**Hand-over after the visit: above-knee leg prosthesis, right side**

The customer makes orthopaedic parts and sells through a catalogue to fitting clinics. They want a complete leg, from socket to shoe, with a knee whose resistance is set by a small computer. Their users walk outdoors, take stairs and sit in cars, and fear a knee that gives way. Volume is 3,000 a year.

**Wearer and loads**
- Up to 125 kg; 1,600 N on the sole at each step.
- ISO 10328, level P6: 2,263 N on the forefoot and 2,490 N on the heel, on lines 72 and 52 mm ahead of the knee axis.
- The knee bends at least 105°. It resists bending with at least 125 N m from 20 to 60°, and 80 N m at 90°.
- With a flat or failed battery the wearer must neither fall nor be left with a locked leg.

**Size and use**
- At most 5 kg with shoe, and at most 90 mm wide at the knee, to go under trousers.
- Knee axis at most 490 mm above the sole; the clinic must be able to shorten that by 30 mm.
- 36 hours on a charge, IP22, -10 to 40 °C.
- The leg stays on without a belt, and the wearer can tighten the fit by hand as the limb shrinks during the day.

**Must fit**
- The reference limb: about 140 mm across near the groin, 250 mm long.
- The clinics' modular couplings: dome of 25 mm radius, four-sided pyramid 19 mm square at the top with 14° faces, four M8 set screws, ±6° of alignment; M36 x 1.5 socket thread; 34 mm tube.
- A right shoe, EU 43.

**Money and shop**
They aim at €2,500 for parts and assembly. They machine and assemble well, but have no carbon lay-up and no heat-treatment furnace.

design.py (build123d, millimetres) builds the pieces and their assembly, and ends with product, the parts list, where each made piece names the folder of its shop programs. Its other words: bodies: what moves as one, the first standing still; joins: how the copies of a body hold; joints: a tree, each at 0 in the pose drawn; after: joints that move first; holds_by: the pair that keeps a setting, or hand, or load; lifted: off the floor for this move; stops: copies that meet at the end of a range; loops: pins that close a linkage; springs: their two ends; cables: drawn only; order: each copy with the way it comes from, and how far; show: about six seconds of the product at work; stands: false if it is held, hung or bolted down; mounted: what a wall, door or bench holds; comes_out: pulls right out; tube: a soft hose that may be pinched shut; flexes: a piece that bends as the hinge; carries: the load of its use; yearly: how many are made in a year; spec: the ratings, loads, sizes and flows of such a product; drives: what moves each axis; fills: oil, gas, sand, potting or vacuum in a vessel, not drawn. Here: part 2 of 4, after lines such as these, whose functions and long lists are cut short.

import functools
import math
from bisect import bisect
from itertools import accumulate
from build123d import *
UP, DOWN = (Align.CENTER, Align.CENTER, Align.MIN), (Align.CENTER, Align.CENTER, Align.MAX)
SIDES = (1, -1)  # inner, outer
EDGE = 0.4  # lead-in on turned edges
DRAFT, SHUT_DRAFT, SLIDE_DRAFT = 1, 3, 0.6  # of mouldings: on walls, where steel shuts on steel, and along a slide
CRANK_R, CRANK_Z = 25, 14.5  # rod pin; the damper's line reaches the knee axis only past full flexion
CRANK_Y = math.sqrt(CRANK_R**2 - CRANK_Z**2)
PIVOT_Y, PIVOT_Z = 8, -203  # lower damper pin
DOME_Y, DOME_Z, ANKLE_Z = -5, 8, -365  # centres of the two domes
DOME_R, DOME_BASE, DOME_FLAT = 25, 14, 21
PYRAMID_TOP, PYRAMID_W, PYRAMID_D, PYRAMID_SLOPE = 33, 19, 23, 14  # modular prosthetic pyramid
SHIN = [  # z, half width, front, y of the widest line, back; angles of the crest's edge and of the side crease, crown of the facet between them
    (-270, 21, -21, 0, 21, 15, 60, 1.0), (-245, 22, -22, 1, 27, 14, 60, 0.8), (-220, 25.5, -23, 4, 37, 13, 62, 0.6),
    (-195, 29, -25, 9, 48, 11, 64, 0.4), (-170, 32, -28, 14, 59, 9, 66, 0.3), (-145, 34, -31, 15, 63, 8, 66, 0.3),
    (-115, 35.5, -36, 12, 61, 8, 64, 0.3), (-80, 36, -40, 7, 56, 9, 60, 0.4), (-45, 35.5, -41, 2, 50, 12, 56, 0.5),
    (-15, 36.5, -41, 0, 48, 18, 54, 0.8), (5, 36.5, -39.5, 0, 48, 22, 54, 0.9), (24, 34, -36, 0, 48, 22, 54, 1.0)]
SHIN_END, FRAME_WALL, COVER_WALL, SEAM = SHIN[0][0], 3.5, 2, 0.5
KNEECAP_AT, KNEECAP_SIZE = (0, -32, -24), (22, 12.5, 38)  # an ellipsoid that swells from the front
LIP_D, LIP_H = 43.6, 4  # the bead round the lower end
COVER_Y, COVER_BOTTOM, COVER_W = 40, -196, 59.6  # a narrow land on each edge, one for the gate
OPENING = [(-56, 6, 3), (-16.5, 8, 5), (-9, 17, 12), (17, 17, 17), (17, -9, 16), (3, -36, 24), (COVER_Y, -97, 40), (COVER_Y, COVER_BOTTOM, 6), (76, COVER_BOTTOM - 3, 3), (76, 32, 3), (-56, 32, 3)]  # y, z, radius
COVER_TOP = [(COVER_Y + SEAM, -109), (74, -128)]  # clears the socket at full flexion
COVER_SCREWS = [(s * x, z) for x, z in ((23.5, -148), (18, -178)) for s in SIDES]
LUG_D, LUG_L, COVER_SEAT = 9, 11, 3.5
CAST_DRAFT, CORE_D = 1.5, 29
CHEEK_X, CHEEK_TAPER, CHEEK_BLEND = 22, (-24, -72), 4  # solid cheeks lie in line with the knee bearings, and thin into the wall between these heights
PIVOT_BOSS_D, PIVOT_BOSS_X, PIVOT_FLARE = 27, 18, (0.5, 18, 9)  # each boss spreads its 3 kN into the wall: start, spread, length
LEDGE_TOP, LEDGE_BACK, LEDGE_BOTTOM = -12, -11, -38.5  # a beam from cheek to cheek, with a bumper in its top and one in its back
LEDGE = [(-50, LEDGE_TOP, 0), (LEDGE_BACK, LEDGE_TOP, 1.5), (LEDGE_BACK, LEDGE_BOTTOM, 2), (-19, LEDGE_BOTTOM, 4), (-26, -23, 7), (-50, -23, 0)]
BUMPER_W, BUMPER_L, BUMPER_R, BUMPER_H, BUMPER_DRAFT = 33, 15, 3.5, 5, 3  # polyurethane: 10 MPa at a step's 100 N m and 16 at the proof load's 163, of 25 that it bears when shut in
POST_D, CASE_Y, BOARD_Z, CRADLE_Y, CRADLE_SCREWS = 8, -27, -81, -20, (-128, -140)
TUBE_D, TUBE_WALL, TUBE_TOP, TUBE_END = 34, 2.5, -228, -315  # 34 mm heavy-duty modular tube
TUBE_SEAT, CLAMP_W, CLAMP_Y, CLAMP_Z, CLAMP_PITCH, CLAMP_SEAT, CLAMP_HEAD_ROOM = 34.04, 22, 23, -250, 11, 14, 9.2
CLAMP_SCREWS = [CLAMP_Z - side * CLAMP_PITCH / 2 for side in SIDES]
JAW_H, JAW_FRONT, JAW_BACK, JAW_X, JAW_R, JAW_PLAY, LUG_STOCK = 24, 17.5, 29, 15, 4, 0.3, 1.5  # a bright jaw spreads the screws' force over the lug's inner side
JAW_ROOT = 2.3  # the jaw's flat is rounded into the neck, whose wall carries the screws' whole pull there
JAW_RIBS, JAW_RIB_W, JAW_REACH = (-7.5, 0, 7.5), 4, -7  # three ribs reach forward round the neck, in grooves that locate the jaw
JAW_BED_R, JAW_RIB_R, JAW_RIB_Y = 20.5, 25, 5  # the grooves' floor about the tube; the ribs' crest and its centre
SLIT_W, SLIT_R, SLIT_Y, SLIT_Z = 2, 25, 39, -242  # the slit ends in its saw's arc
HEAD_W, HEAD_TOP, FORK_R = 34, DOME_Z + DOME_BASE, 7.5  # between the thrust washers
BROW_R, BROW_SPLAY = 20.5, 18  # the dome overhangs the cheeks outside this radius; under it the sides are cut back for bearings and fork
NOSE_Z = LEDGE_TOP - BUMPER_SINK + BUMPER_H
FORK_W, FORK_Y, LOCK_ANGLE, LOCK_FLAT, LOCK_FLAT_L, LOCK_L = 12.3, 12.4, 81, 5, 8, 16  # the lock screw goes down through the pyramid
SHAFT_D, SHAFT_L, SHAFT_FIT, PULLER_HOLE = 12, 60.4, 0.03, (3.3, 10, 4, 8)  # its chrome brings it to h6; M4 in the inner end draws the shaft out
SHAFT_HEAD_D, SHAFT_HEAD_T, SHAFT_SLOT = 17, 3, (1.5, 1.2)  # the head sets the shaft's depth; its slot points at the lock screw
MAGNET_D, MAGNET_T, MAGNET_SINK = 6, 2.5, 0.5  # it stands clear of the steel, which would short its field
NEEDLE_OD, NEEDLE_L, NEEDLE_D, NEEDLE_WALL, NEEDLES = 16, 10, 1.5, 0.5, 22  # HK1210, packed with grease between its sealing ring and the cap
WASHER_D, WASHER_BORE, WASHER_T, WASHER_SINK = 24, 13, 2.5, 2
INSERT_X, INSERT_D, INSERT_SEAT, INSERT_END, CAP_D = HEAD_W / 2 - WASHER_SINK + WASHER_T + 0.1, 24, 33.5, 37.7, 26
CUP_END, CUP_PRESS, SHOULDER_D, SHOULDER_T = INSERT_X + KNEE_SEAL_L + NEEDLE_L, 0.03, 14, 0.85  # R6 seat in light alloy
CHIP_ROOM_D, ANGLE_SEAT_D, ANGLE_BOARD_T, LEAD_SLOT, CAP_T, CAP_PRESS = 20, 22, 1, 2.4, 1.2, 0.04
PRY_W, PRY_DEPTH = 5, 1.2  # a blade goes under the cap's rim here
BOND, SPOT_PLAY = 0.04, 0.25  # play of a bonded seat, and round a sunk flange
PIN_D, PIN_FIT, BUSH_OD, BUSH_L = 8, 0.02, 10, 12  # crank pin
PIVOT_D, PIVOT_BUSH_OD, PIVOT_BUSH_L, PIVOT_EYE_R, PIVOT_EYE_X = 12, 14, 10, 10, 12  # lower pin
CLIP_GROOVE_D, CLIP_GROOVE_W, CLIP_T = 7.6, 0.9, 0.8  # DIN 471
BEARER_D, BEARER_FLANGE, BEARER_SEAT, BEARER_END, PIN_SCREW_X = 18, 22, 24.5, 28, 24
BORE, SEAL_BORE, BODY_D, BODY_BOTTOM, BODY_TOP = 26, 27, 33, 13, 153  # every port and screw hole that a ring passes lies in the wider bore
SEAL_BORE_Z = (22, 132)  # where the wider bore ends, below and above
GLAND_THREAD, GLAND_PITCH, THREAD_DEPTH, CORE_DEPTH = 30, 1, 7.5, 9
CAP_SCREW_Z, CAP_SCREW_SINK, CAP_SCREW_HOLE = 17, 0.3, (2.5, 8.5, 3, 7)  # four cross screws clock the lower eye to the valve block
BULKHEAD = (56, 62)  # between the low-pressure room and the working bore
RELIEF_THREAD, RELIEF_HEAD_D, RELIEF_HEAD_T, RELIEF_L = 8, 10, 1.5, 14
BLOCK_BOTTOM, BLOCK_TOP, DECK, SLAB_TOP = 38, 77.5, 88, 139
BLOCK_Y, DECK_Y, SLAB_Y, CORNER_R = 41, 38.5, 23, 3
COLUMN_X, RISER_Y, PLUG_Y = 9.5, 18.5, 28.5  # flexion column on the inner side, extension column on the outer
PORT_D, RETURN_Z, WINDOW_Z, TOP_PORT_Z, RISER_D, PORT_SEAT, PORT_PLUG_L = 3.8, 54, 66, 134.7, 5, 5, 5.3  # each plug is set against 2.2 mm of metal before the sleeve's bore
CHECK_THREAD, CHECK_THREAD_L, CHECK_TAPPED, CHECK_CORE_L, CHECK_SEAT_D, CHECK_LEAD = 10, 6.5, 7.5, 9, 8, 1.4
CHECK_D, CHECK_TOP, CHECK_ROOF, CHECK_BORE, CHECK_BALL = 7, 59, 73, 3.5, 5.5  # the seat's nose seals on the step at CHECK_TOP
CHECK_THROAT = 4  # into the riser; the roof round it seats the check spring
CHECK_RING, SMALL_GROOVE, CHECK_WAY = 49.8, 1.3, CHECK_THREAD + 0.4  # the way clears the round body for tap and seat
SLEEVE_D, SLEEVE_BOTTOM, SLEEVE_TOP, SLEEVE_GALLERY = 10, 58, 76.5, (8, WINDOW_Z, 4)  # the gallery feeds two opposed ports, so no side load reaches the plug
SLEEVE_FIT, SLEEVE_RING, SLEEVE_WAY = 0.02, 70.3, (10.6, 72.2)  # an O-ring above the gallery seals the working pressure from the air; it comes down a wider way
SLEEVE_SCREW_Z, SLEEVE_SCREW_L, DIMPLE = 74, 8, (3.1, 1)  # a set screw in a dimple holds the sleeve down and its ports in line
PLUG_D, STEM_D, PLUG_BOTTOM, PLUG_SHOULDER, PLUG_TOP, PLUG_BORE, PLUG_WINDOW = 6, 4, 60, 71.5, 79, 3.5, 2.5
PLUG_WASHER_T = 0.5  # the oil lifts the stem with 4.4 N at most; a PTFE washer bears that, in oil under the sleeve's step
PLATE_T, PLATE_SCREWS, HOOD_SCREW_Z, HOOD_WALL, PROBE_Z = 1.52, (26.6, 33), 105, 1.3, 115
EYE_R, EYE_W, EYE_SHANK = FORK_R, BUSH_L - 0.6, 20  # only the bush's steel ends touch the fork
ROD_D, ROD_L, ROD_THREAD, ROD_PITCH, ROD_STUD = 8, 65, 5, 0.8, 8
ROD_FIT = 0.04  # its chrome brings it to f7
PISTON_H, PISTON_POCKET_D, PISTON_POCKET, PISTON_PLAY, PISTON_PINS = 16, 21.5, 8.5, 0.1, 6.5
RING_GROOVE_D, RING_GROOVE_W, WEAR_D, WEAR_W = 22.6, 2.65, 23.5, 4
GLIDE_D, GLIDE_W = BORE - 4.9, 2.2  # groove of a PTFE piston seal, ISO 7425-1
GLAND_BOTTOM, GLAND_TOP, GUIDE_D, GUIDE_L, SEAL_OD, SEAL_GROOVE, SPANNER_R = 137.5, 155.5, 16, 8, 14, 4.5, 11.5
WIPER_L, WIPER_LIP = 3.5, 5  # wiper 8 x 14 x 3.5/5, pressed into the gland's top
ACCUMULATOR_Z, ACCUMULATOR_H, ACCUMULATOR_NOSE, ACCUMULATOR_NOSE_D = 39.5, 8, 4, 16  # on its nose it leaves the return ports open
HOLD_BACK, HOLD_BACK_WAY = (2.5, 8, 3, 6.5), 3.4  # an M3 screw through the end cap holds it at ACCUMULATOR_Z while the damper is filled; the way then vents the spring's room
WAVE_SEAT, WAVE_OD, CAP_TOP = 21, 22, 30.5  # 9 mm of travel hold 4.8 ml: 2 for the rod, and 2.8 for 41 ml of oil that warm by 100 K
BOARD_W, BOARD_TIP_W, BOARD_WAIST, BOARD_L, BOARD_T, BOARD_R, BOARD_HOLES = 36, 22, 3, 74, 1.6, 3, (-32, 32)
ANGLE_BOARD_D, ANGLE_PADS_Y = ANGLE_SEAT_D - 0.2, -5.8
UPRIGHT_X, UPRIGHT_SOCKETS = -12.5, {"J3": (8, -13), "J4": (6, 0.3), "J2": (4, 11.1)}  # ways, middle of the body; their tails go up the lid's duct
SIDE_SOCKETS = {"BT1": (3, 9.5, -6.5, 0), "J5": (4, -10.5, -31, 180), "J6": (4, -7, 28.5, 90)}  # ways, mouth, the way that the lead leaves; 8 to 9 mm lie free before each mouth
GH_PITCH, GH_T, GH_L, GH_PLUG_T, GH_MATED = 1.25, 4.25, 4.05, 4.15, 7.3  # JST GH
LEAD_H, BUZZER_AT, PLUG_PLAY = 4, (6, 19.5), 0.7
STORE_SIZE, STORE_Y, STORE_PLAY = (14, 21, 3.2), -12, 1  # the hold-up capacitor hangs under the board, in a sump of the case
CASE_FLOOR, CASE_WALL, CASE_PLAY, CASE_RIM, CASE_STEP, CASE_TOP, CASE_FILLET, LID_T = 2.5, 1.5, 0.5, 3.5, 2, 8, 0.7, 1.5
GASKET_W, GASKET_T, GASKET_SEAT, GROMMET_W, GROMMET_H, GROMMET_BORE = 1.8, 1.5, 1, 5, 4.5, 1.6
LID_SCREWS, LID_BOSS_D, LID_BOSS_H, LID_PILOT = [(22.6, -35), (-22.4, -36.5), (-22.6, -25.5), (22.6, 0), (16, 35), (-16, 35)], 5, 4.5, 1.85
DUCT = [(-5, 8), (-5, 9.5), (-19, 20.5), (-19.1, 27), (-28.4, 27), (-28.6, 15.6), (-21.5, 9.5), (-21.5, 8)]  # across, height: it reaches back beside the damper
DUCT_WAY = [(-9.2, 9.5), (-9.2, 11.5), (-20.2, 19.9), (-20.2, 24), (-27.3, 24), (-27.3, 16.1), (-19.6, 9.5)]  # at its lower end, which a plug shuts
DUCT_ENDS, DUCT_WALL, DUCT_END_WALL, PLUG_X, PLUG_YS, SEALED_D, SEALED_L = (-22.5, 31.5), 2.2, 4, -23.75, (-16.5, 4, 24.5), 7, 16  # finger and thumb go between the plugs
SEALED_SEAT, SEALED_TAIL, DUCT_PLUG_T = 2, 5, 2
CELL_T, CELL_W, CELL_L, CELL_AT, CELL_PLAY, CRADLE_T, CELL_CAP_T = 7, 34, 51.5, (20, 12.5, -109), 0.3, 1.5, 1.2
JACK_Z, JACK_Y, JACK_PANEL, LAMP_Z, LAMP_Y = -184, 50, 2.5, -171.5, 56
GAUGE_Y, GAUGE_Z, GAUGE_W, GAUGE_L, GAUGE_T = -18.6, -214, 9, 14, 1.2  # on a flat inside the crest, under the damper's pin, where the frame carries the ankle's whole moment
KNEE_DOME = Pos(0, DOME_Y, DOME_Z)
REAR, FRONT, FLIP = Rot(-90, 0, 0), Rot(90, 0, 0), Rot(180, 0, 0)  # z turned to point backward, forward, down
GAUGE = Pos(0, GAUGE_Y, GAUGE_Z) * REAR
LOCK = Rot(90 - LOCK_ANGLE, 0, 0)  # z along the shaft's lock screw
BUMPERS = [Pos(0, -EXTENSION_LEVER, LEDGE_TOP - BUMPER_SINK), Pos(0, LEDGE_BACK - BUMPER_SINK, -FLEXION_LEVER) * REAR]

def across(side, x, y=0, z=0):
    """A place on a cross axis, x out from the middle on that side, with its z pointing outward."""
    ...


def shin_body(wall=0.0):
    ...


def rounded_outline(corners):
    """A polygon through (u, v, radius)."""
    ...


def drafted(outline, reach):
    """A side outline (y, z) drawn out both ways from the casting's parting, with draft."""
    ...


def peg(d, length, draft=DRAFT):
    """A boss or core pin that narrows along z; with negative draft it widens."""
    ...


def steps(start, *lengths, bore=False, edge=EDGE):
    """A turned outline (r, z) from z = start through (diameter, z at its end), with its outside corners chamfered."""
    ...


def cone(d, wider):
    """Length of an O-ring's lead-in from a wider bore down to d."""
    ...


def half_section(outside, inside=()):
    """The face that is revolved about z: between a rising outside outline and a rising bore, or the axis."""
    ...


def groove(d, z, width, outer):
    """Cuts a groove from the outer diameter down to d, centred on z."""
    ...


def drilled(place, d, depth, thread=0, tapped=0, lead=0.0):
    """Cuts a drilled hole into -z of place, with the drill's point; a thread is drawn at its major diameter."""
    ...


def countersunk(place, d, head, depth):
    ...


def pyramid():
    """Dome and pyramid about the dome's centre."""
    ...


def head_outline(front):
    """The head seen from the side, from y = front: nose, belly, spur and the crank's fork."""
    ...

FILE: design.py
def head_relief():
    """What is cut back on each side: an arch that comes down over the bearing, and runs out along the fork."""
    front, top = Vector(-BROW_R, 0).rotate(Axis.Z, -BROW_SPLAY), Vector(0, BROW_R).rotate(Axis.Z, BROW_SPLAY)
    toe, tail = front + front.rotate(Axis.Z, 90) * 2.2, top + top.rotate(Axis.Z, -90) * 2.8
    with BuildSketch(mode=Mode.PRIVATE) as arch:
        with BuildLine():
            RadiusArc(top, front, -BROW_R)
            Polyline(front, toe, (tail.X, toe.Y), tail, top)
        make_face()
    return arch.sketch


def head_dome(bottom):
    """The pyramid's dome runs on to its equator, and from there straight down to the nose."""
    with BuildPart(mode=Mode.PRIVATE) as dome:
        with BuildSketch(Plane.YZ):
            with BuildLine():
                RadiusArc((0, DOME_R), (DOME_R, 0), DOME_R)
                Polyline((DOME_R, 0), (DOME_R, bottom - DOME_Z), (0, bottom - DOME_Z), (0, DOME_R))
            make_face()
        revolve(axis=Axis.Z)
    return dome.part.moved(KNEE_DOME)


LOCK_REACH, LOCK_SINK = (DOME_Z + PYRAMID_TOP) / math.sin(math.radians(LOCK_ANGLE)), 20
LOCK_MOUTH = LOCK * Pos(0, 0, LOCK_REACH)


def make_knee_head():
    with BuildPart() as head:
        add(head_dome(NOSE_Z))
        extrude(Plane.YZ * head_outline(DOME_Y - DOME_R - 1), amount=DOME_R + 1, both=True, mode=Mode.INTERSECT)
        with Locations(KNEE_DOME * Rot(0, 0, 90)):
            add(pyramid())
        extrude(Plane.YZ * head_outline(DOME_Y), amount=HEAD_W / 2, both=True)
        with Locations((0, FORK_Y, 0)):
            Box(FORK_W, 30, 60, align=(Align.CENTER, Align.MIN, Align.CENTER), mode=Mode.SUBTRACT)
        for side in SIDES:
            extrude(Plane.YZ.offset(side * HEAD_W / 2) * head_relief(), amount=DOME_R, dir=(side, 0, 0), mode=Mode.SUBTRACT)
            with Locations(across(side, HEAD_W / 2)):  # holds the thrust washer as the head goes in
                Cylinder(WASHER_D / 2 + 0.1, WASHER_SINK, align=DOWN, mode=Mode.SUBTRACT)
            for x, y, z, d in ((HEAD_W / 2 - WASHER_SINK, 0, 0, SHAFT_D), (HEAD_W / 2, CRANK_Y, CRANK_Z, PIN_D)):
                countersunk(across(side, x, y, z), d, d + 2 * EDGE, x)
        drilled(LOCK_MOUTH, 5.2, LOCK_SINK, lead=1)
        drilled(LOCK_MOUTH, 5, LOCK_REACH - LOCK_FLAT)
    return head.part


SHAFT_NECK = -(CUP_END + SHOULDER_T + 0.2)
SHAFT_END = SHAFT_NECK - SHAFT_HEAD_T
KNEE_SHAFT = steps(SHAFT_END, (SHAFT_HEAD_D, SHAFT_NECK), (SHAFT_D - SHAFT_FIT, SHAFT_L / 2), edge=0.6)
SHAFT_RELIEF = (SHAFT_D - 0.6, SHAFT_NECK + 0.55, 1.1)


def make_knee_shaft():
    with BuildPart() as shaft:
        revolve(half_section(KNEE_SHAFT), Axis.Z)
        with Locations((0, 0, SHAFT_L / 2)):
            Cylinder(MAGNET_D / 2 + 0.05, MAGNET_SINK, align=DOWN, mode=Mode.SUBTRACT)
        groove(*SHAFT_RELIEF, SHAFT_D)
        drilled(Pos(0, 0, SHAFT_END) * FLIP, *PULLER_HOLE)
        with Locations((0, 0, SHAFT_END)):
            Box(SHAFT_HEAD_D + 1, *SHAFT_SLOT, align=UP, mode=Mode.SUBTRACT)
        with Locations((LOCK_FLAT, 0, 0)):
            Box(5, SHAFT_D, LOCK_FLAT_L, align=(Align.MIN, Align.CENTER, Align.CENTER), mode=Mode.SUBTRACT)
    return shaft.part


ANGLE_BOARD_X, LEAD_SLOT_R, LEAD_SLOT_END = 34.7, 9.2, 32.2  # the chip lies 0.75 from the magnet
POTTED_L, LEAD_WAY = 9, Pos(0, -LEAD_SLOT_R - LEAD_SLOT / 2, CHEEK_X)  # the slot is potted shut, round a sleeve on the outer side and a plug on the inner
BEARING_INSERT = steps(INSERT_X, (INSERT_D - BOND, INSERT_SEAT), (CAP_D, INSERT_END), edge=0.3)
BEARING_INSERT_BORE = steps(INSERT_X, (NEEDLE_OD - CUP_PRESS, CUP_END), (SHOULDER_D, CUP_END + SHOULDER_T), (CHIP_ROOM_D, ANGLE_BOARD_X), (ANGLE_SEAT_D, INSERT_END), bore=True, edge=0.3)


def make_bearing_insert():
    with BuildPart() as insert:
        revolve(half_section(BEARING_INSERT, BEARING_INSERT_BORE), Axis.Z)
        with BuildSketch(Plane.XZ.offset(LEAD_SLOT_R)):  # way for the angle sensor's lead
            SlotCenterPoint((0, INSERT_X), (0, LEAD_SLOT_END), LEAD_SLOT)
        extrude(amount=5, mode=Mode.SUBTRACT)
        with Locations((0, 0, INSERT_END)):
            Box(PRY_W, CAP_D, PRY_DEPTH, align=(Align.CENTER, Align.MAX, Align.MAX), mode=Mode.SUBTRACT)
    return insert.part


CAP_HOLLOW_D, CAP_HOLLOW_Z = 19, INSERT_END + 0.3  # room for the solder joints
PIVOT_CAP = steps(ANGLE_BOARD_X + ANGLE_BOARD_T, (ANGLE_SEAT_D + CAP_PRESS, INSERT_END), (CAP_D, INSERT_END + CAP_T), edge=0.3)[:-2] + [(CAP_D / 2, INSERT_END + CAP_T / 2), (CAP_D / 2 - 3, INSERT_END + CAP_T)]


def make_pivot_cap():
    with BuildPart() as cap:
        revolve(half_section(PIVOT_CAP), Axis.Z)
        Cylinder(CAP_HOLLOW_D / 2, CAP_HOLLOW_Z, align=UP, mode=Mode.SUBTRACT)
    return cap.part


def make_needle_cup():
    with BuildPart() as cup:
        Cylinder(NEEDLE_OD / 2, NEEDLE_L)
        fillet(cup.edges().filter_by(GeomType.CIRCLE), 0.8 * NEEDLE_WALL)
        Cylinder(NEEDLE_OD / 2 - NEEDLE_WALL, NEEDLE_L - 2 * NEEDLE_WALL, mode=Mode.SUBTRACT)
        Cylinder(SHAFT_D / 2 + 0.2 * NEEDLE_D, NEEDLE_L, mode=Mode.SUBTRACT)
    return cup.part


def make_lip_seal(shaft, outer, length, lip):
    """A sealing ring or wiper; its lip slants out from its foot, and meets the shaft at that height."""
    r, w = shaft / 2, (outer - shaft) / 2
    with BuildPart() as seal:
        with BuildSketch(Plane.XZ):
            Polygon((r + 0.2 * w, 0), (r + w, 0), (r + w, length), (r + 0.6 * w, length), (r + 0.5 * w, 0.4 * length), (r + 0.2 * w, lip), (r - 0.1, lip - 0.3), (r + 0.2 * w, 0.3 * length), align=None)
        revolve(axis=Axis.Z)
    return seal.part


def make_needles():
    middle, room = (SHAFT_D + NEEDLE_D) / 2, NEEDLE_L - 2 * NEEDLE_WALL
    with BuildPart() as needles:
        Cylinder(middle + 0.25 * NEEDLE_D, room - 0.2)
        Cylinder(middle - 0.2 * NEEDLE_D, room, mode=Mode.SUBTRACT)
        with PolarLocations(middle, NEEDLES):
            Cylinder(NEEDLE_D / 2 - 0.01, room - 0.4 * NEEDLE_D - 0.6)
    return needles.part


CLIP_X = HEAD_W / 2 + CLIP_GROOVE_W / 2
CRANK_PIN = steps(-CLIP_X - 2, (PIN_D - PIN_FIT, CLIP_X + 2))
PIVOT_PIN = steps(-PIN_SCREW_X + 0.1, (PIVOT_D - PIN_FIT, PIN_SCREW_X - 0.1), edge=0.6)
PIN_HOLE = (6.8, 14, 8, 12)
BEARER_X = PIVOT_EYE_X + 0.15
PIN_BEARER = steps(BEARER_X, (BEARER_D - BOND, BEARER_SEAT), (BEARER_FLANGE, BEARER_END))
PIN_BEARER_BORE = steps(BEARER_X, (PIVOT_D, PIN_SCREW_X), (14.5, BEARER_END), bore=True, edge=0.3)


def make_crank_pin():
    with BuildPart() as pin:
        revolve(half_section(CRANK_PIN), Axis.Z)
        for side in SIDES:
            groove(CLIP_GROOVE_D, side * CLIP_X, CLIP_GROOVE_W, PIN_D)
    return pin.part


def make_pivot_pin():
    with BuildPart() as pin:
        revolve(half_section(PIVOT_PIN), Axis.Z)
        for turn in (0, 180):
            drilled(Rot(turn, 0, 0) * Pos(0, 0, PIVOT_PIN[-1][1]), *PIN_HOLE)
    return pin.part


def make_pin_bearer():
    with BuildPart() as bearer:
        revolve(half_section(PIN_BEARER, PIN_BEARER_BORE), Axis.Z)
    return bearer.part


def make_bumper():
    with BuildPart() as bumper:
        with BuildSketch():
            RectangleRounded(BUMPER_W, BUMPER_L, BUMPER_R)
        extrude(amount=BUMPER_H, taper=BUMPER_DRAFT)
    return bumper.part


# ======== Shin

POSTS = [*((CASE_Y, BOARD_Z - y) for y in BOARD_HOLES), *((CRADLE_Y, z) for z in CRADLE_SCREWS)]
POST_HOLE, POST_TAPPED, LUG_HOLE, LUG_TAPPED = 7.7, 6.7, 8.5, 7


def frame_opening():
    return drafted(rounded_outline(OPENING), 42)


def frame_outside():
    """The shin's skin with the kneecap, the lower bead and the clamp's lug."""
    with BuildPart(mode=Mode.PRIVATE) as skin:
        add(shin_body())
        kneecap = Solid.make_sphere(1, Plane.YZ).transform_geometry(Matrix([[KNEECAP_SIZE[0], 0, 0, 0], [0, KNEECAP_SIZE[1], 0, 0], [0, 0, KNEECAP_SIZE[2], 0]]))
        add(kneecap.moved(Pos(KNEECAP_AT)))
        revolve(half_section([(LIP_D / 2, SHIN_END), (LIP_D / 2, SHIN_END + LIP_H), (LIP_D / 2 - 2, SHIN_END + LIP_H + 2)]), Axis.Z)
        low, high = CLAMP_Z - JAW_H / 2, TUBE_TOP + JAW_R  # the lug runs out into the calf
        add(drafted(rounded_outline([(10, low, 1), (JAW_BACK, low, JAW_R), (JAW_BACK, high, JAW_R), (10, high, 1)]), CLAMP_W / 2 + LUG_STOCK))
    return skin.part


def knee_yoke():
    """Both cheeks and the ledge that ties them together."""
    (start, end), wall = CHEEK_TAPER, max(row[1] for row in SHIN) - FRAME_WALL
    cheek = [(CHEEK_X, 30, 0), (CHEEK_X, start, 8), (wall, end, 0), (wall + 10, end, 0), (wall + 10, 30, 0)]
    with BuildPart(mode=Mode.PRIVATE) as yoke:
        extrude(Plane.YZ * rounded_outline(LEDGE), amount=wall, both=True)
        for side in SIDES:
            extrude(Plane.XZ * rounded_outline([(side * x, z, r) for x, z, r in cheek]), amount=-LEDGE[0][0], both=True)
        roots = yoke.edges().filter_by(lambda edge: CHEEK_X - 1 < abs(edge.center().X) < wall - 1 and LEDGE[0][0] + 1 < edge.center().Y < LEDGE_BACK + 1)
        fillet(roots, CHEEK_BLEND)
    return yoke.part


def frame_room():
    """The hollow of the frame, round its bosses, ledge, flat, posts and lugs."""
    with BuildPart(mode=Mode.PRIVATE) as room:
        add(shin_body(FRAME_WALL))
        split(bisect_by=Plane.XY.offset(TUBE_TOP + 5), keep=Keep.TOP)
        with Locations((0, 0, SHIN_END - 1)):
            Cylinder(CORE_D / 2, TUBE_TOP - SHIN_END + 10, align=UP)
        add(knee_yoke(), mode=Mode.SUBTRACT)
        r, (start, spread, length) = PIVOT_BOSS_D / 2, PIVOT_FLARE
        boss = half_section([(r, 0), (r + 0.1 * start, start), (r + spread, start + length), (r + spread + 1, 20)])
        for side in SIDES:
            add(Solid.revolve(boss, 360, Axis.Z).moved(across(side, PIVOT_BOSS_X, PIVOT_Y, PIVOT_Z)), mode=Mode.SUBTRACT)
        with Locations(GAUGE):
            Box(GAUGE_W + 1, GAUGE_L + 2, FRAME_WALL, align=DOWN, mode=Mode.SUBTRACT)
        with Locations(*[Pos(0, y, z) * FRONT for y, z in POSTS]):
            Cone(POST_D / 2, POST_D / 2 + 1.5, 20, align=UP, mode=Mode.SUBTRACT)
        for x, z in COVER_SCREWS:
            with BuildSketch(Plane.XZ.offset(-COVER_Y - 2)):
                SlotCenterPoint((x + math.copysign(8, x), z), (x, z), LUG_D)
            extrude(amount=LUG_L + 2, mode=Mode.SUBTRACT)
    return room.part


def bumper_seat():
    with BuildSketch(mode=Mode.PRIVATE) as seat:
        RectangleRounded(BUMPER_W + 0.2, BUMPER_L + 0.2, BUMPER_R + 0.1)
    return seat.sketch


JAW = Pos(0, 0, CLAMP_Z)
GROOVE_W, GROOVE_RUN_OUT, GROOVE_TURNS = JAW_RIB_W + 2 * JAW_PLAY, 16, (-16, 40)  # each groove ends in its cutter's arc

def jaw_flat():
    """The flat on the inner side of the lug, open to the back."""
    half, r = JAW_H / 2 + JAW_PLAY, JAW_R + JAW_PLAY
    return rounded_outline([(JAW_FRONT - JAW_PLAY, -half, r), (JAW_BACK + 10, -half, r), (JAW_BACK + 10, half, r), (JAW_FRONT - JAW_PLAY, half, r)])


def jaw_block(outline, reach):
    """A side outline (y, z) that stands on the lug's flat, rounded at its foot."""
    with BuildPart(mode=Mode.PRIVATE) as block:
        extrude(Plane.YZ.offset(CLAMP_W / 2) * outline, amount=reach)
        fillet(block.faces().sort_by(Axis.X)[0].edges(), JAW_ROOT)
    return block.part


def jaw_grooves(play=0.0):
    first, last = GROOVE_TURNS
    with BuildPart(mode=Mode.PRIVATE) as grooves:
        with BuildSketch(*[Plane.XY.offset(z) for z in JAW_RIBS]):
            SlotArc(Edge.make_circle(JAW_BED_R + GROOVE_RUN_OUT, start_angle=first, end_angle=last), 2 * (GROOVE_RUN_OUT - play))
        extrude(amount=GROOVE_W / 2, both=True)
    return grooves.part


def jaw_casting():
    with BuildPart(mode=Mode.PRIVATE) as jaw:
        with BuildSketch(Plane.YZ.offset(CLAMP_W / 2)):
            with Locations(*[((JAW_REACH + JAW_BACK) / 2, z) for z in JAW_RIBS]):
                SlotOverall(JAW_BACK - JAW_REACH, JAW_RIB_W)
        extrude(amount=JAW_RIB_R)
        with Locations((0, JAW_RIB_Y)):
            Cylinder(JAW_RIB_R, JAW_H, rotation=(0, 0, 180), mode=Mode.INTERSECT)
        add(jaw_grooves(JAW_PLAY), mode=Mode.INTERSECT)
        with BuildSketch(mode=Mode.PRIVATE) as plate:
            with Locations(((JAW_FRONT + JAW_BACK) / 2, 0)):
                RectangleRounded(JAW_BACK - JAW_FRONT, JAW_H, JAW_R)
        add(jaw_block(plate.sketch, JAW_X - CLAMP_W / 2))
    return jaw.part


JAW_HOLES = [across(1, CLAMP_SEAT, CLAMP_Y, z - CLAMP_Z) for z in CLAMP_SCREWS]


def make_clamp_jaw():
    with BuildPart() as jaw:
        add(jaw_casting())
        with Locations(*JAW_HOLES):
            Cylinder(CLAMP_HEAD_ROOM / 2, 20, align=UP, mode=Mode.SUBTRACT)
            Cylinder(2.75, 20, mode=Mode.SUBTRACT)
    return jaw.part


def make_shin_frame():
    with BuildPart() as frame:
        add(frame_outside())
        add(frame_room(), mode=Mode.SUBTRACT)
        add(frame_opening(), mode=Mode.SUBTRACT)
        for side in SIDES:
            for y, z, d, seat, flange in ((0, 0, INSERT_D, INSERT_SEAT, CAP_D), (PIVOT_Y, PIVOT_Z, BEARER_D, BEARER_SEAT, BEARER_FLANGE)):
                with Locations(across(side, seat, y, z)):
                    Cylinder(d / 2, seat, align=DOWN, mode=Mode.SUBTRACT)
                    Cylinder(flange / 2 + SPOT_PLAY, 10, align=UP, mode=Mode.SUBTRACT)
        for place in BUMPERS:
            extrude(place * bumper_seat(), amount=BUMPER_H, mode=Mode.SUBTRACT)
        with Locations((0, 0, SHIN_END)):
            Cylinder(TUBE_SEAT / 2, TUBE_TOP - SHIN_END, align=UP, mode=Mode.SUBTRACT)
            Cone(TUBE_SEAT / 2 + 2 * EDGE, TUBE_SEAT / 2, 2 * EDGE, align=UP, mode=Mode.SUBTRACT)
        with BuildSketch(Plane.YZ):
            SlotCenterPoint((SLIT_Y, SHIN_END), (SLIT_Y, SLIT_Z), 2 * SLIT_R)
        extrude(amount=SLIT_W / 2, both=True, mode=Mode.SUBTRACT)
        add(jaw_grooves().moved(JAW), mode=Mode.SUBTRACT)
        add(jaw_block(jaw_flat(), 20).moved(JAW), mode=Mode.SUBTRACT)
        with Locations(*[across(1, 0, CLAMP_Y, z) for z in CLAMP_SCREWS]):
            Cylinder(2.75, CLAMP_SEAT, align=UP, mode=Mode.SUBTRACT)
            Cylinder(2.5, CLAMP_W, align=DOWN, mode=Mode.SUBTRACT)
        for y, z in POSTS:
            drilled(Pos(0, y, z) * REAR, 2.5, POST_HOLE, 3, POST_TAPPED)
        for x, z in COVER_SCREWS:
            drilled(Pos(x, COVER_Y, z) * REAR, 2.5, LUG_HOLE, 3, LUG_TAPPED, lead=2)
    return frame.part


JACK, LAMP = Pos(0, JACK_Y, JACK_Z) * REAR, Pos(0, LAMP_Y, LAMP_Z) * REAR
COVER_EDGE, COVER_END = COVER_Y + 0.9, COVER_BOTTOM + 0.9 + SEAM


def cover_trim(top):
    """All that lies behind the frame's opening, up to a line of two points (y, z)."""
    with BuildPart(mode=Mode.PRIVATE) as trim:
        extrude(Plane.YZ * rounded_outline([(COVER_EDGE, COVER_END, 6), (top[1][0], COVER_END - (top[1][0] - COVER_EDGE) / 11, 0), (*top[1], 0), (COVER_EDGE, top[0][1], 0)]), amount=60, both=True)
    return trim.part


def cover_outside():
    with BuildPart(mode=Mode.PRIVATE) as skin:
        add(shin_body())
        add(cover_trim(COVER_TOP), mode=Mode.INTERSECT)
        Box(COVER_W, 200, -SHIN_END, align=DOWN, mode=Mode.INTERSECT)
    return skin.part


def cover_room():
    """The inside of the cover, round the bosses for screws, charging socket and lamp."""
    with BuildPart(mode=Mode.PRIVATE) as room:
        add(shin_body(COVER_WALL))
        for place, d in (*((Pos(x, COVER_Y, z) * REAR, LUG_D) for x, z in COVER_SCREWS), (JACK * Pos(0, 0, -JACK_PANEL), 15), (LAMP * Pos(0, 0, -3), 6)):
            add(peg(d, 30, -DRAFT).moved(place), mode=Mode.SUBTRACT)
    return room.part


def cover_feet():
    """They lie on the frame's drafted lugs."""
    return [Solid.make_cylinder(LUG_D / 2 - 1, 1).moved(Pos(0, COVER_Y, z) * Rot(0, 0, math.copysign(CAST_DRAFT, x)) * Pos(x, 0) * REAR) for x, z in COVER_SCREWS]


def cover_wells():
    with BuildPart(mode=Mode.PRIVATE) as wells:
        for place, d, hole, floor in (*((Pos(x, COVER_Y + COVER_SEAT, z) * REAR, 6.2, 3.4, COVER_SEAT) for x, z in COVER_SCREWS), (JACK, 11, 8.2, JACK_PANEL)):
            add(peg(d, 16, -DRAFT).moved(place))
            add(peg(hole, floor + 1, -DRAFT).moved(place * Pos(0, 0, -floor)))
        add(peg(3.2, 8, -DRAFT).moved(LAMP * Pos(0, 0, -3)))
    return wells.part


def make_calf_cover():
    with BuildPart() as cover:
        add(cover_outside())
        add(cover_room(), mode=Mode.SUBTRACT)
        add(cover_feet())
        add(cover_wells(), mode=Mode.SUBTRACT)
    return cover.part


CELL_FLOOR, CELL_ROOF = CELL_AT[2] - CELL_L / 2, CELL_AT[2] + CELL_L / 2 + 1.5
CELL_LEAD = Pos(CELL_AT[0] + CELL_T / 2, CELL_AT[1] - 10, CELL_ROOF)
TRAY_X, TRAY_RIM, TRAY_R = CELL_AT[0] - CRADLE_T, CELL_AT[0] + CELL_T + CELL_PLAY, 0.8
ARM_T, ARM_END, ARM_BEND, ARM_H, CRADLE_HOLE, CELL_LEAD_D = 2.5, -5, 11, 21, 3.4, 2.4


def cell_outline(x, play):
    """The cell's room seen from the side, at x."""
    with BuildSketch(Plane.YZ.offset(x), mode=Mode.PRIVATE) as outline:
        with Locations((CELL_AT[1], (CELL_FLOOR + CELL_ROOF) / 2)):
            RectangleRounded(CELL_W + 2 * play, CELL_ROOF - CELL_FLOOR + 2 * play, TRAY_R + max(play - CELL_PLAY, 0))
    return outline.sketch


def arm_slice(plan):
    """A plan (x, y) at the height of the cradle's arm, with draft both ways from the tray's floor."""
    with BuildPart(mode=Mode.PRIVATE) as arm:
        with BuildSketch(Plane.YZ.offset(TRAY_X)):
            with Locations((CRADLE_Y, sum(CRADLE_SCREWS) / 2)):
                Rectangle(60, ARM_H + 2)
        extrude(amount=30, both=True, taper=SHUT_DRAFT)
        extrude(Face(Wire.make_polygon(plan)), amount=200, both=True, mode=Mode.INTERSECT)
    return arm.part


def make_cell_cradle():
    """A tray for the cell, on an arm round the damper's front."""
    front, lean = CELL_AT[1] - CELL_W / 2 - CELL_PLAY, math.tan(math.radians(SLIDE_DRAFT))
    reach, knee = ARM_BEND + front - CRADLE_Y, ARM_BEND - 0.4 * ARM_T
    with BuildPart() as cradle:
        add(arm_slice([(ARM_END, CRADLE_Y), (ARM_BEND, CRADLE_Y), (reach - 4, front - 4), (reach - 4, front), (TRAY_X, front), (TRAY_X, CRADLE_Y + ARM_T + TRAY_X - knee),
                       (knee, CRADLE_Y + ARM_T + knee * lean), (ARM_END, CRADLE_Y + ARM_T + ARM_END * lean)]))
        extrude(cell_outline(TRAY_X, CELL_PLAY + CRADLE_T), amount=TRAY_RIM - TRAY_X, taper=DRAFT)
        extrude(cell_outline(TRAY_RIM, CELL_PLAY + 0.1), amount=CELL_AT[0] - TRAY_RIM, taper=DRAFT, mode=Mode.SUBTRACT)
        with Locations(*[Pos(0, CRADLE_Y, z) * REAR for z in CRADLE_SCREWS]):
            Cylinder(CRADLE_HOLE / 2, 10, mode=Mode.SUBTRACT)
        with Locations(CELL_LEAD):
            Cylinder(CELL_LEAD_D / 2, 4 * CRADLE_T, mode=Mode.SUBTRACT)
    return cradle.part


def make_cell_cap():
    """The tray's lid; its lips go in beside the cell's rounded edges and over its board."""
    with BuildPart() as cap:
        extrude(cell_outline(TRAY_RIM, CELL_PLAY + CRADLE_T - 0.15), amount=CELL_CAP_T)
        chamfer(cap.faces().sort_by(Axis.X)[-1].edges(), CELL_CAP_T / 2)
        with BuildSketch(Plane.YZ.offset(TRAY_RIM)):
            with Locations((CELL_AT[1], CELL_ROOF)):
                Rectangle(CELL_W, 1, align=(Align.CENTER, Align.MAX))
            with Locations(*[(CELL_AT[1] + side * (CELL_W / 2 - 0.2), CELL_FLOOR + 0.5) for side in SIDES]):
                Rectangle(0.8, 10, align=(Align.CENTER, Align.MIN))
        extrude(amount=-0.8)
    return cap.part


def board_outline(margin=0.0):
    """The main board, narrower toward the ankle as the frame is; its case follows it."""
    half = [(BOARD_TIP_W / 2, BOARD_L / 2, BOARD_R), (BOARD_W / 2, BOARD_WAIST, BOARD_R), (BOARD_W / 2, -BOARD_L / 2, BOARD_R)]
    outline = rounded_outline([*half[::-1], *((-x, y, r) for x, y, r in half)])
    return Face(outline.face().outer_wire().offset_2d(margin)) if margin else outline.face()


def make_main_board():
    with BuildPart() as board:
        extrude(board_outline(), amount=BOARD_T, dir=(0, 0, 1))
        with Locations(*[(0, y) for y in BOARD_HOLES]):
            Cylinder(1.6, BOARD_T, align=UP, mode=Mode.SUBTRACT)
    return board.part


def case_layer(margin, bottom, top, mode=Mode.ADD, draft=0):
    extrude(Pos(0, 0, top) * board_outline(margin), amount=top - bottom, dir=(0, 0, -1), taper=draft, mode=mode)


def grommets():
    """Where the three leads of the side sockets leave the case: on the rim's inside, x pointing out."""
    return [Pos(math.copysign(BOARD_W / 2 + CASE_PLAY, x), y, LEAD_H) * Rot(0, 0, turn) if turn != 90 else Pos(x, BOARD_L / 2 + CASE_PLAY, LEAD_H) * Rot(0, 0, turn) for _, x, y, turn in SIDE_SOCKETS.values()]


GASKET_Z = CASE_TOP - GASKET_SEAT


def case_sump(wall):
    width, length, depth = (size + sides * (STORE_PLAY + wall) for size, sides in zip(STORE_SIZE, (2, 2, 1)))
    with BuildPart(mode=Mode.PRIVATE) as sump:
        with BuildSketch(Pos(0, STORE_Y)):
            RectangleRounded(width, length, 1.5 + wall)
        extrude(amount=-depth, taper=DRAFT)
        fillet(sump.faces().sort_by(Axis.Z)[0].edges(), CASE_FILLET)
    return sump.part


def case_room():
    """The inside of the case, with the gasket's seat, the notches for the grommets and the screw holes."""
    with BuildPart(mode=Mode.PRIVATE) as room:
        case_layer(CASE_PLAY, CASE_WALL - CASE_FLOOR, CASE_TOP, draft=DRAFT)
        fillet(room.faces().sort_by(Axis.Z)[0].edges(), CASE_FILLET)
        case_layer(CASE_PLAY + GASKET_W + 0.2, GASKET_Z, CASE_TOP)
        add(case_sump(0))
        with Locations(*[(0, y, -CASE_FLOOR) for y in BOARD_HOLES]):
            Cylinder(3.5, CASE_FLOOR, align=UP, mode=Mode.SUBTRACT)
            Cylinder(1.7, CASE_FLOOR, align=UP)
        with BuildSketch(*[place * Pos(0, 0, CASE_TOP - LEAD_H) for place in grommets()]):
            Rectangle(2 * CASE_RIM + 2, GROMMET_W + 0.1)
        extrude(amount=-GROMMET_H - GASKET_SEAT, taper=SHUT_DRAFT)
        with Locations(*[Pos(x, y, CASE_TOP) * FLIP for x, y in LID_SCREWS]):
            add(peg(LID_PILOT, LID_BOSS_H, SLIDE_DRAFT))
    return room.part


def make_board_case():
    with BuildPart() as case:
        case_layer(CASE_PLAY + CASE_WALL, -CASE_FLOOR, CASE_STEP, draft=DRAFT)
        chamfer(case.faces().sort_by(Axis.Z)[0].edges(), 1)
        case_layer(CASE_RIM, CASE_STEP - 1, CASE_TOP, draft=DRAFT)
        add(case_sump(CASE_WALL))
        with Locations(*[Pos(x, y, CASE_TOP) * FLIP for x, y in LID_SCREWS]):
            add(peg(LID_BOSS_D, LID_BOSS_H))
        add(case_room(), mode=Mode.SUBTRACT)
    return case.part


def make_gasket():
    with BuildPart() as gasket:
        case_layer(CASE_PLAY + GASKET_W, 0, GASKET_T)
        case_layer(CASE_PLAY, 0, GASKET_T, Mode.SUBTRACT)
    return gasket.part


def make_grommet():
    with BuildPart() as grommet:
        with Locations((0, 0, GASKET_Z - LEAD_H)):
            Box(CASE_RIM - CASE_PLAY, GROMMET_W, GROMMET_H, align=(Align.MIN, Align.CENTER, Align.MAX))
        with Locations(Rot(0, 90, 0)):
            Cylinder(GROMMET_BORE / 2, 2 * CASE_RIM, mode=Mode.SUBTRACT)
    return grommet.part


DUCT_TOP = max(height for _, height in DUCT)


def duct_slice(section):
    """A section (across, height) over the duct's length, with draft on its ends."""
    first, last = DUCT_ENDS
    with BuildPart(mode=Mode.PRIVATE) as duct:
        with BuildSketch(Pos(0, (first + last) / 2, CASE_TOP)):
            Rectangle(100, last - first)
        extrude(amount=DUCT_TOP, taper=SHUT_DRAFT)
        extrude(Plane.XZ * Face(Wire.make_polygon(section)), amount=BOARD_L, both=True, mode=Mode.INTERSECT)
    return duct.part


def duct_way(start, end, play=0.0):
    """The way inside the duct, which narrows from its open end."""
    corners, lean = [Vector(corner) for corner in DUCT_WAY], math.tan(math.radians(SLIDE_DRAFT))
    inward = [(b - a).normalized().rotate(Axis.Z, 90) for a, b in zip(corners, corners[1:] + corners[:1])]
    mitres = [(a + b) / (1 + a.dot(b)) for a, b in zip(inward[-1:] + inward, inward)]
    ends = [[corner + mitre * (play + lean * (DUCT_ENDS[1] - y)) for corner, mitre in zip(corners, mitres)] for y in (start, end)]
    wires = [rounded_outline([(corner.X, corner.Y, CASE_FILLET) for corner in outline]).wire() for outline in ends]
    return Solid.make_loft([Plane.XZ.offset(-y) * wire for y, wire in zip((start, end), wires)], ruled=True)


def lid_windows():
    """The mated plugs stand up into the duct."""
    with BuildPart(mode=Mode.PRIVATE) as windows:
        for ways, y in UPRIGHT_SOCKETS.values():
            with Locations((UPRIGHT_X - 0.3, y, CASE_TOP)):
                Box(GH_T + 2 * PLUG_PLAY, gh_width(ways) - 2 + 2 * PLUG_PLAY, LID_T + 0.7, align=UP)
    return windows.part


def make_case_lid():
    with BuildPart() as lid:
        case_layer(CASE_RIM, CASE_TOP, CASE_TOP + LID_T)
        add(duct_slice(DUCT))
        add(duct_way(DUCT_ENDS[0] + DUCT_WALL, DUCT_ENDS[1]), mode=Mode.SUBTRACT)
        add(lid_windows(), mode=Mode.SUBTRACT)
        with Locations(*[(x, y, CASE_TOP) for x, y in LID_SCREWS]):
            Cylinder(LID_BOSS_D / 2, LID_T, align=UP)
            Cylinder(1.2, LID_T, align=UP, mode=Mode.SUBTRACT)
        with Locations(*[(PLUG_X, y, DUCT_TOP) for y in PLUG_YS]):
            Cylinder(SEALED_D / 2 + 0.05, SEALED_SEAT, align=DOWN, mode=Mode.SUBTRACT)
            Cylinder(SEALED_TAIL / 2 + 0.2, DUCT_END_WALL, align=DOWN, mode=Mode.SUBTRACT)
        with Locations((*BUZZER_AT, CASE_TOP)):  # the buzzer sounds through a membrane here
            Cylinder(1.25, LID_T, align=UP, mode=Mode.SUBTRACT)
    return lid.part


def make_duct_plug():
    with BuildPart() as plug:
        add(duct_way(DUCT_ENDS[1] - 1 - DUCT_PLUG_T, DUCT_ENDS[1] - 1, BOND))
    return plug.part


def make_angle_board():
    with BuildPart() as board:
        Cylinder(ANGLE_BOARD_D / 2, ANGLE_BOARD_T, align=UP)
    return board.part


def gh_width(ways):
    return GH_PITCH * ways + 3.25


def make_connector(ways):
    """A latching top-entry board socket with its plug in it."""
    with BuildPart() as connector:
        Box(GH_T, gh_width(ways), GH_L, align=UP)
        Box(GH_PLUG_T, gh_width(ways) - 2, GH_MATED, align=UP)
    return connector.part


def make_side_connector(width, height, length, plug_height, mated):
    """A keyed side-entry socket with its plug in it, about its mouth; the lead leaves along x."""
    with BuildPart() as connector:
        Box(length, width, height, align=(Align.MAX, Align.CENTER, Align.MIN))
        with Locations((0, 0, height)):
            Box(mated - length, width - 2, plug_height, align=(Align.MIN, Align.CENTER, Align.MAX))
    return connector.part


def make_sealed_connector():
    """The socket with its plug pushed home."""
    with BuildPart() as connector:
        revolve(half_section([*steps(-DUCT_END_WALL, (SEALED_TAIL, -SEALED_SEAT), (SEALED_D, 0))[:-2], (SEALED_D / 2, 0), (SEALED_D / 2 + 0.5, 0),
                              (SEALED_D / 2 + 0.5, 1.5), (SEALED_D / 2, 1.5), (SEALED_D / 2, SEALED_L - 6), (1.8, SEALED_L)]), Axis.Z)
    return connector.part


def make_cell():
    with BuildPart() as cell:
        with Locations((CELL_T / 2, 0, -CELL_L / 2)):
            Box(CELL_T, CELL_W, CELL_L - 4.5, align=UP)
            fillet(cell.edges().filter_by(Axis.Z), 0.3 * CELL_T)
            Box(3.6, CELL_W - 1.5, CELL_L, align=UP)  # the protection board under its tape
    return cell.part


def make_jack():
    with BuildPart() as jack:
        revolve(half_section([(3.25, -13), (3.25, -8), (4, -8), (4, 0), (5, 0), (5, 2)], [(0, -13), (0, 0), (1, 0), (1, -7), (2.85, -7), (2.85, 2)]), Axis.Z)
    return jack.part


def make_dust_cap():
    with BuildPart() as cap:
        revolve(half_section([(2.95, -3), (2.95, 2), (5, 2), (5, 3), (2, 3.5), (2, 6)], [(1.2, -3), (1.2, 2), (0, 2), (0, 6)]), Axis.Z)
    return cap.part


def make_lamp():
    with BuildPart() as lamp:
        Cylinder(1.5, 5.16, align=UP)
        fillet(lamp.edges().sort_by(Axis.Z)[-1], 1.45)
        Cylinder(1.9, 1, align=UP)
        Box(3, 0.5, 4, align=DOWN)
    return lamp.part


# ======== Damper

def cylinder_plan(back):
    """The body from above: round in front, square behind."""
    with BuildSketch(mode=Mode.PRIVATE) as plan:
        Rectangle(BODY_D, back, align=(Align.CENTER, Align.MIN))
        fillet(plan.vertices().group_by(Axis.Y)[-1], CORNER_R)
        Circle(BODY_D / 2)
    return plan.sketch


def passages():
    """The body's drillings: place (into its -z), drill, depth, thread, pitch and thread length."""
    holes = []
    for side in SIDES:
        x = side * COLUMN_X
        deck = Pos(x, PLUG_Y, DECK)
        holes += [(deck, SLEEVE_WAY[0], DECK - SLEEVE_WAY[1]), (deck, SLEEVE_D, DECK - SLEEVE_BOTTOM), (deck, PLUG_D, DECK - RETURN_Z + 1), (Pos(x, RISER_Y, CHECK_TOP) * FLIP, CHECK_D, CHECK_ROOF - CHECK_TOP),
                  (Pos(x, BLOCK_Y, RETURN_Z) * REAR, PORT_D, BLOCK_Y - 6), (Pos(x, BLOCK_Y, WINDOW_Z) * REAR, PORT_D, BLOCK_Y - (6 if side > 0 else RISER_Y)),
                  (Pos(x, BLOCK_Y, SLEEVE_SCREW_Z) * REAR, 2.5, BLOCK_Y - PLUG_Y, 3, 0.5, BLOCK_Y - PLUG_Y - 2)]
    slant = Rot(0, 0, math.degrees(math.atan2(RISER_Y, -COLUMN_X))) * Pos(SEAL_BORE / 2, 0, TOP_PORT_Z) * Rot(0, -45, 0)  # from the bore's mouth down into the riser
    holes += [(slant * Pos(0, 0, 2), 3.5, 2 + (math.hypot(COLUMN_X, RISER_Y) - SEAL_BORE / 2) * math.sqrt(2))]
    holes += [(Pos(-COLUMN_X, RISER_Y, CHECK_ROOF) * FLIP, CHECK_THROAT, DECK + 10 - CHECK_ROOF), (Pos(-COLUMN_X, RISER_Y, SLAB_TOP), RISER_D, SLAB_TOP - DECK - 8, 6, 1, 7.5)]
    holes += [(Pos(0, y, DECK), 2.05, 9, 2.5, 0.45, 7.5) for y in PLATE_SCREWS] + [(Pos(0, SLAB_Y, HOOD_SCREW_Z) * REAR, 2.05, 7, 2.5, 0.45, 6), (PROBE, PROBE_D + 0.1, PROBE_L)]
    return holes


PROBE, PROBE_D, PROBE_L = Pos(0, SLAB_Y, PROBE_Z) * REAR, 2, 6
CORE_Z, CHECK_CORE_Z = BODY_TOP - CORE_DEPTH, BLOCK_BOTTOM + CHECK_CORE_L
WORKING_BORE = [(BORE / 2, BULKHEAD[1]), (BORE / 2, SEAL_BORE_Z[1] - cone(BORE, SEAL_BORE)), (SEAL_BORE / 2, SEAL_BORE_Z[1]), (SEAL_BORE / 2, CORE_Z - cone(SEAL_BORE, GLAND_THREAD - GLAND_PITCH)),
                *steps(CORE_Z, (GLAND_THREAD - GLAND_PITCH, BODY_TOP - THREAD_DEPTH), (GLAND_THREAD, BODY_TOP), edge=0)]
LOW_BORE = [(SEAL_BORE / 2 + EDGE, BODY_BOTTOM), (SEAL_BORE / 2, BODY_BOTTOM + EDGE), (SEAL_BORE / 2, SEAL_BORE_Z[0]),
            *steps(SEAL_BORE_Z[0] + cone(BORE, SEAL_BORE), (BORE, BULKHEAD[0]), (RELIEF_HEAD_D + 0.2, BULKHEAD[0] + RELIEF_HEAD_T), (RELIEF_THREAD, BULKHEAD[1]), edge=0)]
CHECK_CAVITY = [*steps(BLOCK_BOTTOM, (CHECK_THREAD, BLOCK_BOTTOM + CHECK_TAPPED), (CHECK_THREAD - 1, CHECK_CORE_Z), edge=0),
                (CHECK_SEAT_D / 2, CHECK_CORE_Z + CHECK_LEAD), (CHECK_SEAT_D / 2, CHECK_TOP)]
CAP_SCREWS = [Rot(0, 0, 45 + 90 * k) * across(1, BODY_D / 2, 0, CAP_SCREW_Z) for k in range(4)]
CAP_SCREW_MOUTH = 6.72 + 2 * CAP_SCREW_SINK


def make_cylinder():
    with BuildPart() as body:
        with Locations((0, 0, BODY_BOTTOM)):
            Cylinder(BODY_D / 2, BODY_TOP - BODY_BOTTOM, align=UP)
        extrude(Pos(0, 0, BLOCK_BOTTOM) * cylinder_plan(BLOCK_Y), amount=BLOCK_TOP - BLOCK_BOTTOM)
        extrude(Pos(0, 0, BLOCK_TOP) * cylinder_plan(DECK_Y), amount=DECK - BLOCK_TOP)
        extrude(Pos(0, 0, DECK) * cylinder_plan(SLAB_Y), amount=SLAB_TOP - DECK)
        for bore in (WORKING_BORE, LOW_BORE):
            revolve(half_section(bore), Axis.Z, mode=Mode.SUBTRACT)
        for side in SIDES:
            add(Solid.revolve(half_section(CHECK_CAVITY), 360, Axis.Z).moved(Pos(side * COLUMN_X, RISER_Y)), mode=Mode.SUBTRACT)
            with Locations((side * COLUMN_X, RISER_Y, BLOCK_BOTTOM)):
                Cylinder(CHECK_WAY / 2, BLOCK_BOTTOM, align=DOWN, mode=Mode.SUBTRACT)
        for place, d, depth, *tap in passages():
            drilled(place, d, depth, *tap[::2])
        for place in port_mouths():
            drilled(place, PORT_SEAT, PORT_PLUG_L)
        for place in CAP_SCREWS:
            countersunk(place, 3.2, CAP_SCREW_MOUTH, 4)
    return body.part


def port_mouths():
    return [Pos(side * COLUMN_X, BLOCK_Y, z) * REAR for side in SIDES for z in (RETURN_Z, WINDOW_Z)]


CAP_FLANGE_Z = BODY_BOTTOM - 3
END_CAP = [(BODY_D / 2, CAP_FLANGE_Z), *steps(CAP_FLANGE_Z, (BODY_D, BODY_BOTTOM), (SEAL_BORE - 0.05, WAVE_SEAT), (WAVE_OD - 4.5, CAP_TOP), edge=0.5)[2:]]
CAP_HOLES = [place * Pos(0, 0, (SEAL_BORE - BODY_D) / 2) for place in CAP_SCREWS]


def make_end_cap():
    with BuildPart() as cap:
        with BuildSketch(Plane.YZ):
            Circle(PIVOT_EYE_R)
            Rectangle(2 * PIVOT_EYE_R, CAP_FLANGE_Z, align=(Align.CENTER, Align.MIN))
        extrude(amount=PIVOT_EYE_X, both=True)
        revolve(half_section(END_CAP), Axis.Z)
        for side in SIDES:
            countersunk(across(side, PIVOT_EYE_X), PIVOT_BUSH_OD, PIVOT_BUSH_OD + 2 * EDGE, PIVOT_EYE_X)
        Cylinder(HOLD_BACK_WAY / 2, 2 * CAP_TOP, mode=Mode.SUBTRACT)
        for place in CAP_HOLES:
            drilled(place, *CAP_SCREW_HOLE)
    return cap.part


ACCUMULATOR = steps(0, (BORE - PISTON_PLAY, ACCUMULATOR_H), (ACCUMULATOR_NOSE_D, ACCUMULATOR_H + ACCUMULATOR_NOSE))


def make_accumulator():
    with BuildPart() as piston:
        revolve(half_section(ACCUMULATOR), Axis.Z)
        groove(RING_GROOVE_D, ACCUMULATOR_H / 2, RING_GROOVE_W, BORE)
        drilled(FLIP, *HOLD_BACK)
    return piston.part


def make_relief_valve():
    with BuildPart() as valve:
        revolve(half_section(steps(0, (RELIEF_HEAD_D, RELIEF_HEAD_T), (RELIEF_THREAD, BULKHEAD[1] - BULKHEAD[0] + 1), (RELIEF_THREAD - 1.5, RELIEF_L), edge=0.3)), Axis.Z)
        with BuildSketch():
            RegularPolygon(2, 6, major_radius=False)
        extrude(amount=3, mode=Mode.SUBTRACT)
        drilled(Pos(0, 0, RELIEF_L), 1.5, 3)
    return valve.part


def make_wave_spring():
    with BuildPart() as spring:
        Cylinder(WAVE_OD / 2, ACCUMULATOR_Z - WAVE_SEAT, align=UP)
        Cylinder(WAVE_OD / 2 - 2, ACCUMULATOR_Z - WAVE_SEAT, align=UP, mode=Mode.SUBTRACT)
    return spring.part


PISTON = steps(0, (BORE - 2 * PISTON_PLAY, PISTON_H))
PISTON_GROOVES = [(WEAR_D, 4, WEAR_W), (GLIDE_D, 12, GLIDE_W)]
PISTON_HOLES, SPANNER_HOLE = [Pos(side * PISTON_PINS, 0, PISTON_POCKET) * FLIP for side in SIDES], (3, 2.5)  # a pin spanner tightens it against the rod eye's flats


def make_piston():
    with BuildPart() as piston:
        revolve(half_section(PISTON), Axis.Z)
        for d, z, width in PISTON_GROOVES:
            groove(d, z, width, BORE)
        Cylinder(PISTON_POCKET_D / 2, PISTON_POCKET, align=UP, mode=Mode.SUBTRACT)
        Cylinder(ROD_THREAD / 2, PISTON_H, align=UP, mode=Mode.SUBTRACT)
        for place in PISTON_HOLES:
            drilled(place, *SPANNER_HOLE)
    return piston.part


ROD = steps(-ROD_STUD, (ROD_THREAD, 0), (ROD_D - ROD_FIT, ROD_L), (ROD_THREAD, ROD_L + ROD_STUD), edge=0.3)
ROD_RELIEFS = [(ROD_THREAD - 1.5 * ROD_PITCH, z, 2) for z in (-1, ROD_L + 1)]


def make_rod():
    with BuildPart() as rod:
        revolve(half_section(ROD), Axis.Z)
        for relief in ROD_RELIEFS:
            groove(*relief, ROD_THREAD)
    return rod.part


EYE_HOLE, EYE_TAPPED = 11.5, 10


def rod_eye_outline():
    with BuildSketch(mode=Mode.PRIVATE) as outline:
        Circle(EYE_R)
        Rectangle(EYE_W, EYE_SHANK, align=(Align.CENTER, Align.MAX))
        fillet(outline.vertices().filter_by_position(Axis.Y, -EYE_R, -1), 6)
    return outline.sketch


def make_rod_eye():
    with BuildPart() as eye:
        extrude(Plane.YZ * rod_eye_outline(), amount=EYE_W / 2, both=True)
        for way in SIDES:
            countersunk(across(way, EYE_W / 2), BUSH_OD, BUSH_OD + 2 * EDGE, EYE_W)
        drilled(Pos(0, 0, -EYE_SHANK) * FLIP, ROD_THREAD - ROD_PITCH, EYE_HOLE, ROD_THREAD, EYE_TAPPED)
    return eye.part


GLAND_THREAD_Z, GLAND_RING_Z, SEAL_Z = BODY_TOP - THREAD_DEPTH + 0.5, GLAND_BOTTOM + 2.6, GLAND_BOTTOM + GUIDE_L + SEAL_GROOVE
GLAND_RELIEF, GLAND_GROOVE = (GLAND_THREAD - 1.6, BODY_TOP - 1, 2), (RING_GROOVE_D + SEAL_BORE - BORE, GLAND_RING_Z, RING_GROOVE_W)
GLAND = steps(GLAND_BOTTOM, (SEAL_BORE - PISTON_PLAY, GLAND_THREAD_Z), (GLAND_THREAD, BODY_TOP), (BODY_D, GLAND_TOP), edge=0.5)

GLAND_BORE = steps(GLAND_BOTTOM, (GUIDE_D, GLAND_BOTTOM + GUIDE_L), (SEAL_OD, SEAL_Z), (ROD_D + 0.2, GLAND_TOP - WIPER_L), (SEAL_OD, GLAND_TOP), bore=True, edge=0.2)


def make_gland():
    with BuildPart() as gland:
        revolve(half_section(GLAND, GLAND_BORE), Axis.Z)
        groove(*GLAND_GROOVE, SEAL_BORE)
        groove(*GLAND_RELIEF, GLAND_THREAD)
        for side in SIDES:  # for a pin spanner
            drilled(Pos(side * SPANNER_R, 0, GLAND_TOP), *SPANNER_HOLE)
    return gland.part


GUIDE_BORE = ROD_D + 0.03
ROD_GUIDE, ROD_GUIDE_BORE = steps(0, (GUIDE_D + 0.06, GUIDE_L), edge=0.3), steps(0, (GUIDE_BORE, GUIDE_L), bore=True, edge=0.3)


def make_rod_guide():
    with BuildPart() as guide:
        revolve(half_section(ROD_GUIDE, ROD_GUIDE_BORE), Axis.Z)
    return guide.part


def make_rod_seal():
    r, w, h = ROD_D / 2, (SEAL_OD - ROD_D) / 2, SEAL_GROOVE - 0.5
    with BuildPart() as seal:
        with BuildSketch(Plane.XZ):  # the open U, inner lip, heel, outer lip
            Polygon((r + 0.5 * w, 0.55 * h), (r + 0.3 * w, h), (r + 0.12 * w, h), (r, 0.82 * h), (r + 0.05 * w, 0), (r + 0.95 * w, 0), (r + w, 0.82 * h), (r + 0.88 * w, h), (r + 0.7 * w, h), align=None)
        revolve(axis=Axis.Z)
    return seal.part


CHECK_KEY, KEY_DEPTH, KEY_HOLE, CHECK_CROSS = 4, 3, 4.5, 3
CHECK_SEAT = steps(BLOCK_BOTTOM, (CHECK_THREAD, BLOCK_BOTTOM + CHECK_THREAD_L), (CHECK_SEAT_D - 0.06, CHECK_TOP), edge=0.3)[:-2] + [(CHECK_SEAT_D / 2 - 0.03, CHECK_TOP - 0.1), (CHECK_SEAT_D / 2 - 0.13, CHECK_TOP)]
CHECK_GROOVES = [(CHECK_SEAT_D - 1.6, CHECK_RING, SMALL_GROOVE), (CHECK_SEAT_D - 2, RETURN_Z, 4)]


def make_check_seat():
    with BuildPart() as seat:
        revolve(half_section(CHECK_SEAT), Axis.Z)
        for d, z, width in CHECK_GROOVES:
            groove(d, z, width, CHECK_SEAT_D)
        drilled(Pos(0, 0, CHECK_TOP), CHECK_BORE, CHECK_TOP - RETURN_Z + 1)
        with Locations(Pos(0, 0, RETURN_Z) * REAR):
            Cylinder(CHECK_CROSS / 2, CHECK_SEAT_D, mode=Mode.SUBTRACT)
        drilled(Pos(0, 0, BLOCK_BOTTOM) * FLIP, CHECK_KEY, KEY_HOLE)
        with BuildSketch(Plane.XY.offset(BLOCK_BOTTOM)):
            RegularPolygon(CHECK_KEY / 2, 6, major_radius=False)
        extrude(amount=KEY_DEPTH, mode=Mode.SUBTRACT)
    return seat.part


SLEEVE_STEP, STEM_MOUTH = PLUG_SHOULDER + PLUG_WASHER_T, STEM_D + 0.6
VALVE_SLEEVE, SLEEVE_GROOVE = steps(SLEEVE_BOTTOM, (SLEEVE_D - SLEEVE_FIT, SLEEVE_TOP), edge=0.3), (SLEEVE_D - 1.6, SLEEVE_RING, SMALL_GROOVE)
VALVE_SLEEVE_BORE = [(PLUG_D / 2 + EDGE, SLEEVE_BOTTOM), (PLUG_D / 2, SLEEVE_BOTTOM + EDGE), (PLUG_D / 2, SLEEVE_STEP), (STEM_MOUTH / 2, SLEEVE_STEP),
                     (STEM_D / 2, SLEEVE_STEP + cone(STEM_D, STEM_MOUTH)), (STEM_D / 2, SLEEVE_TOP)]
DIMPLE_AT = Pos(0, SLEEVE_D / 2, SLEEVE_SCREW_Z) * REAR
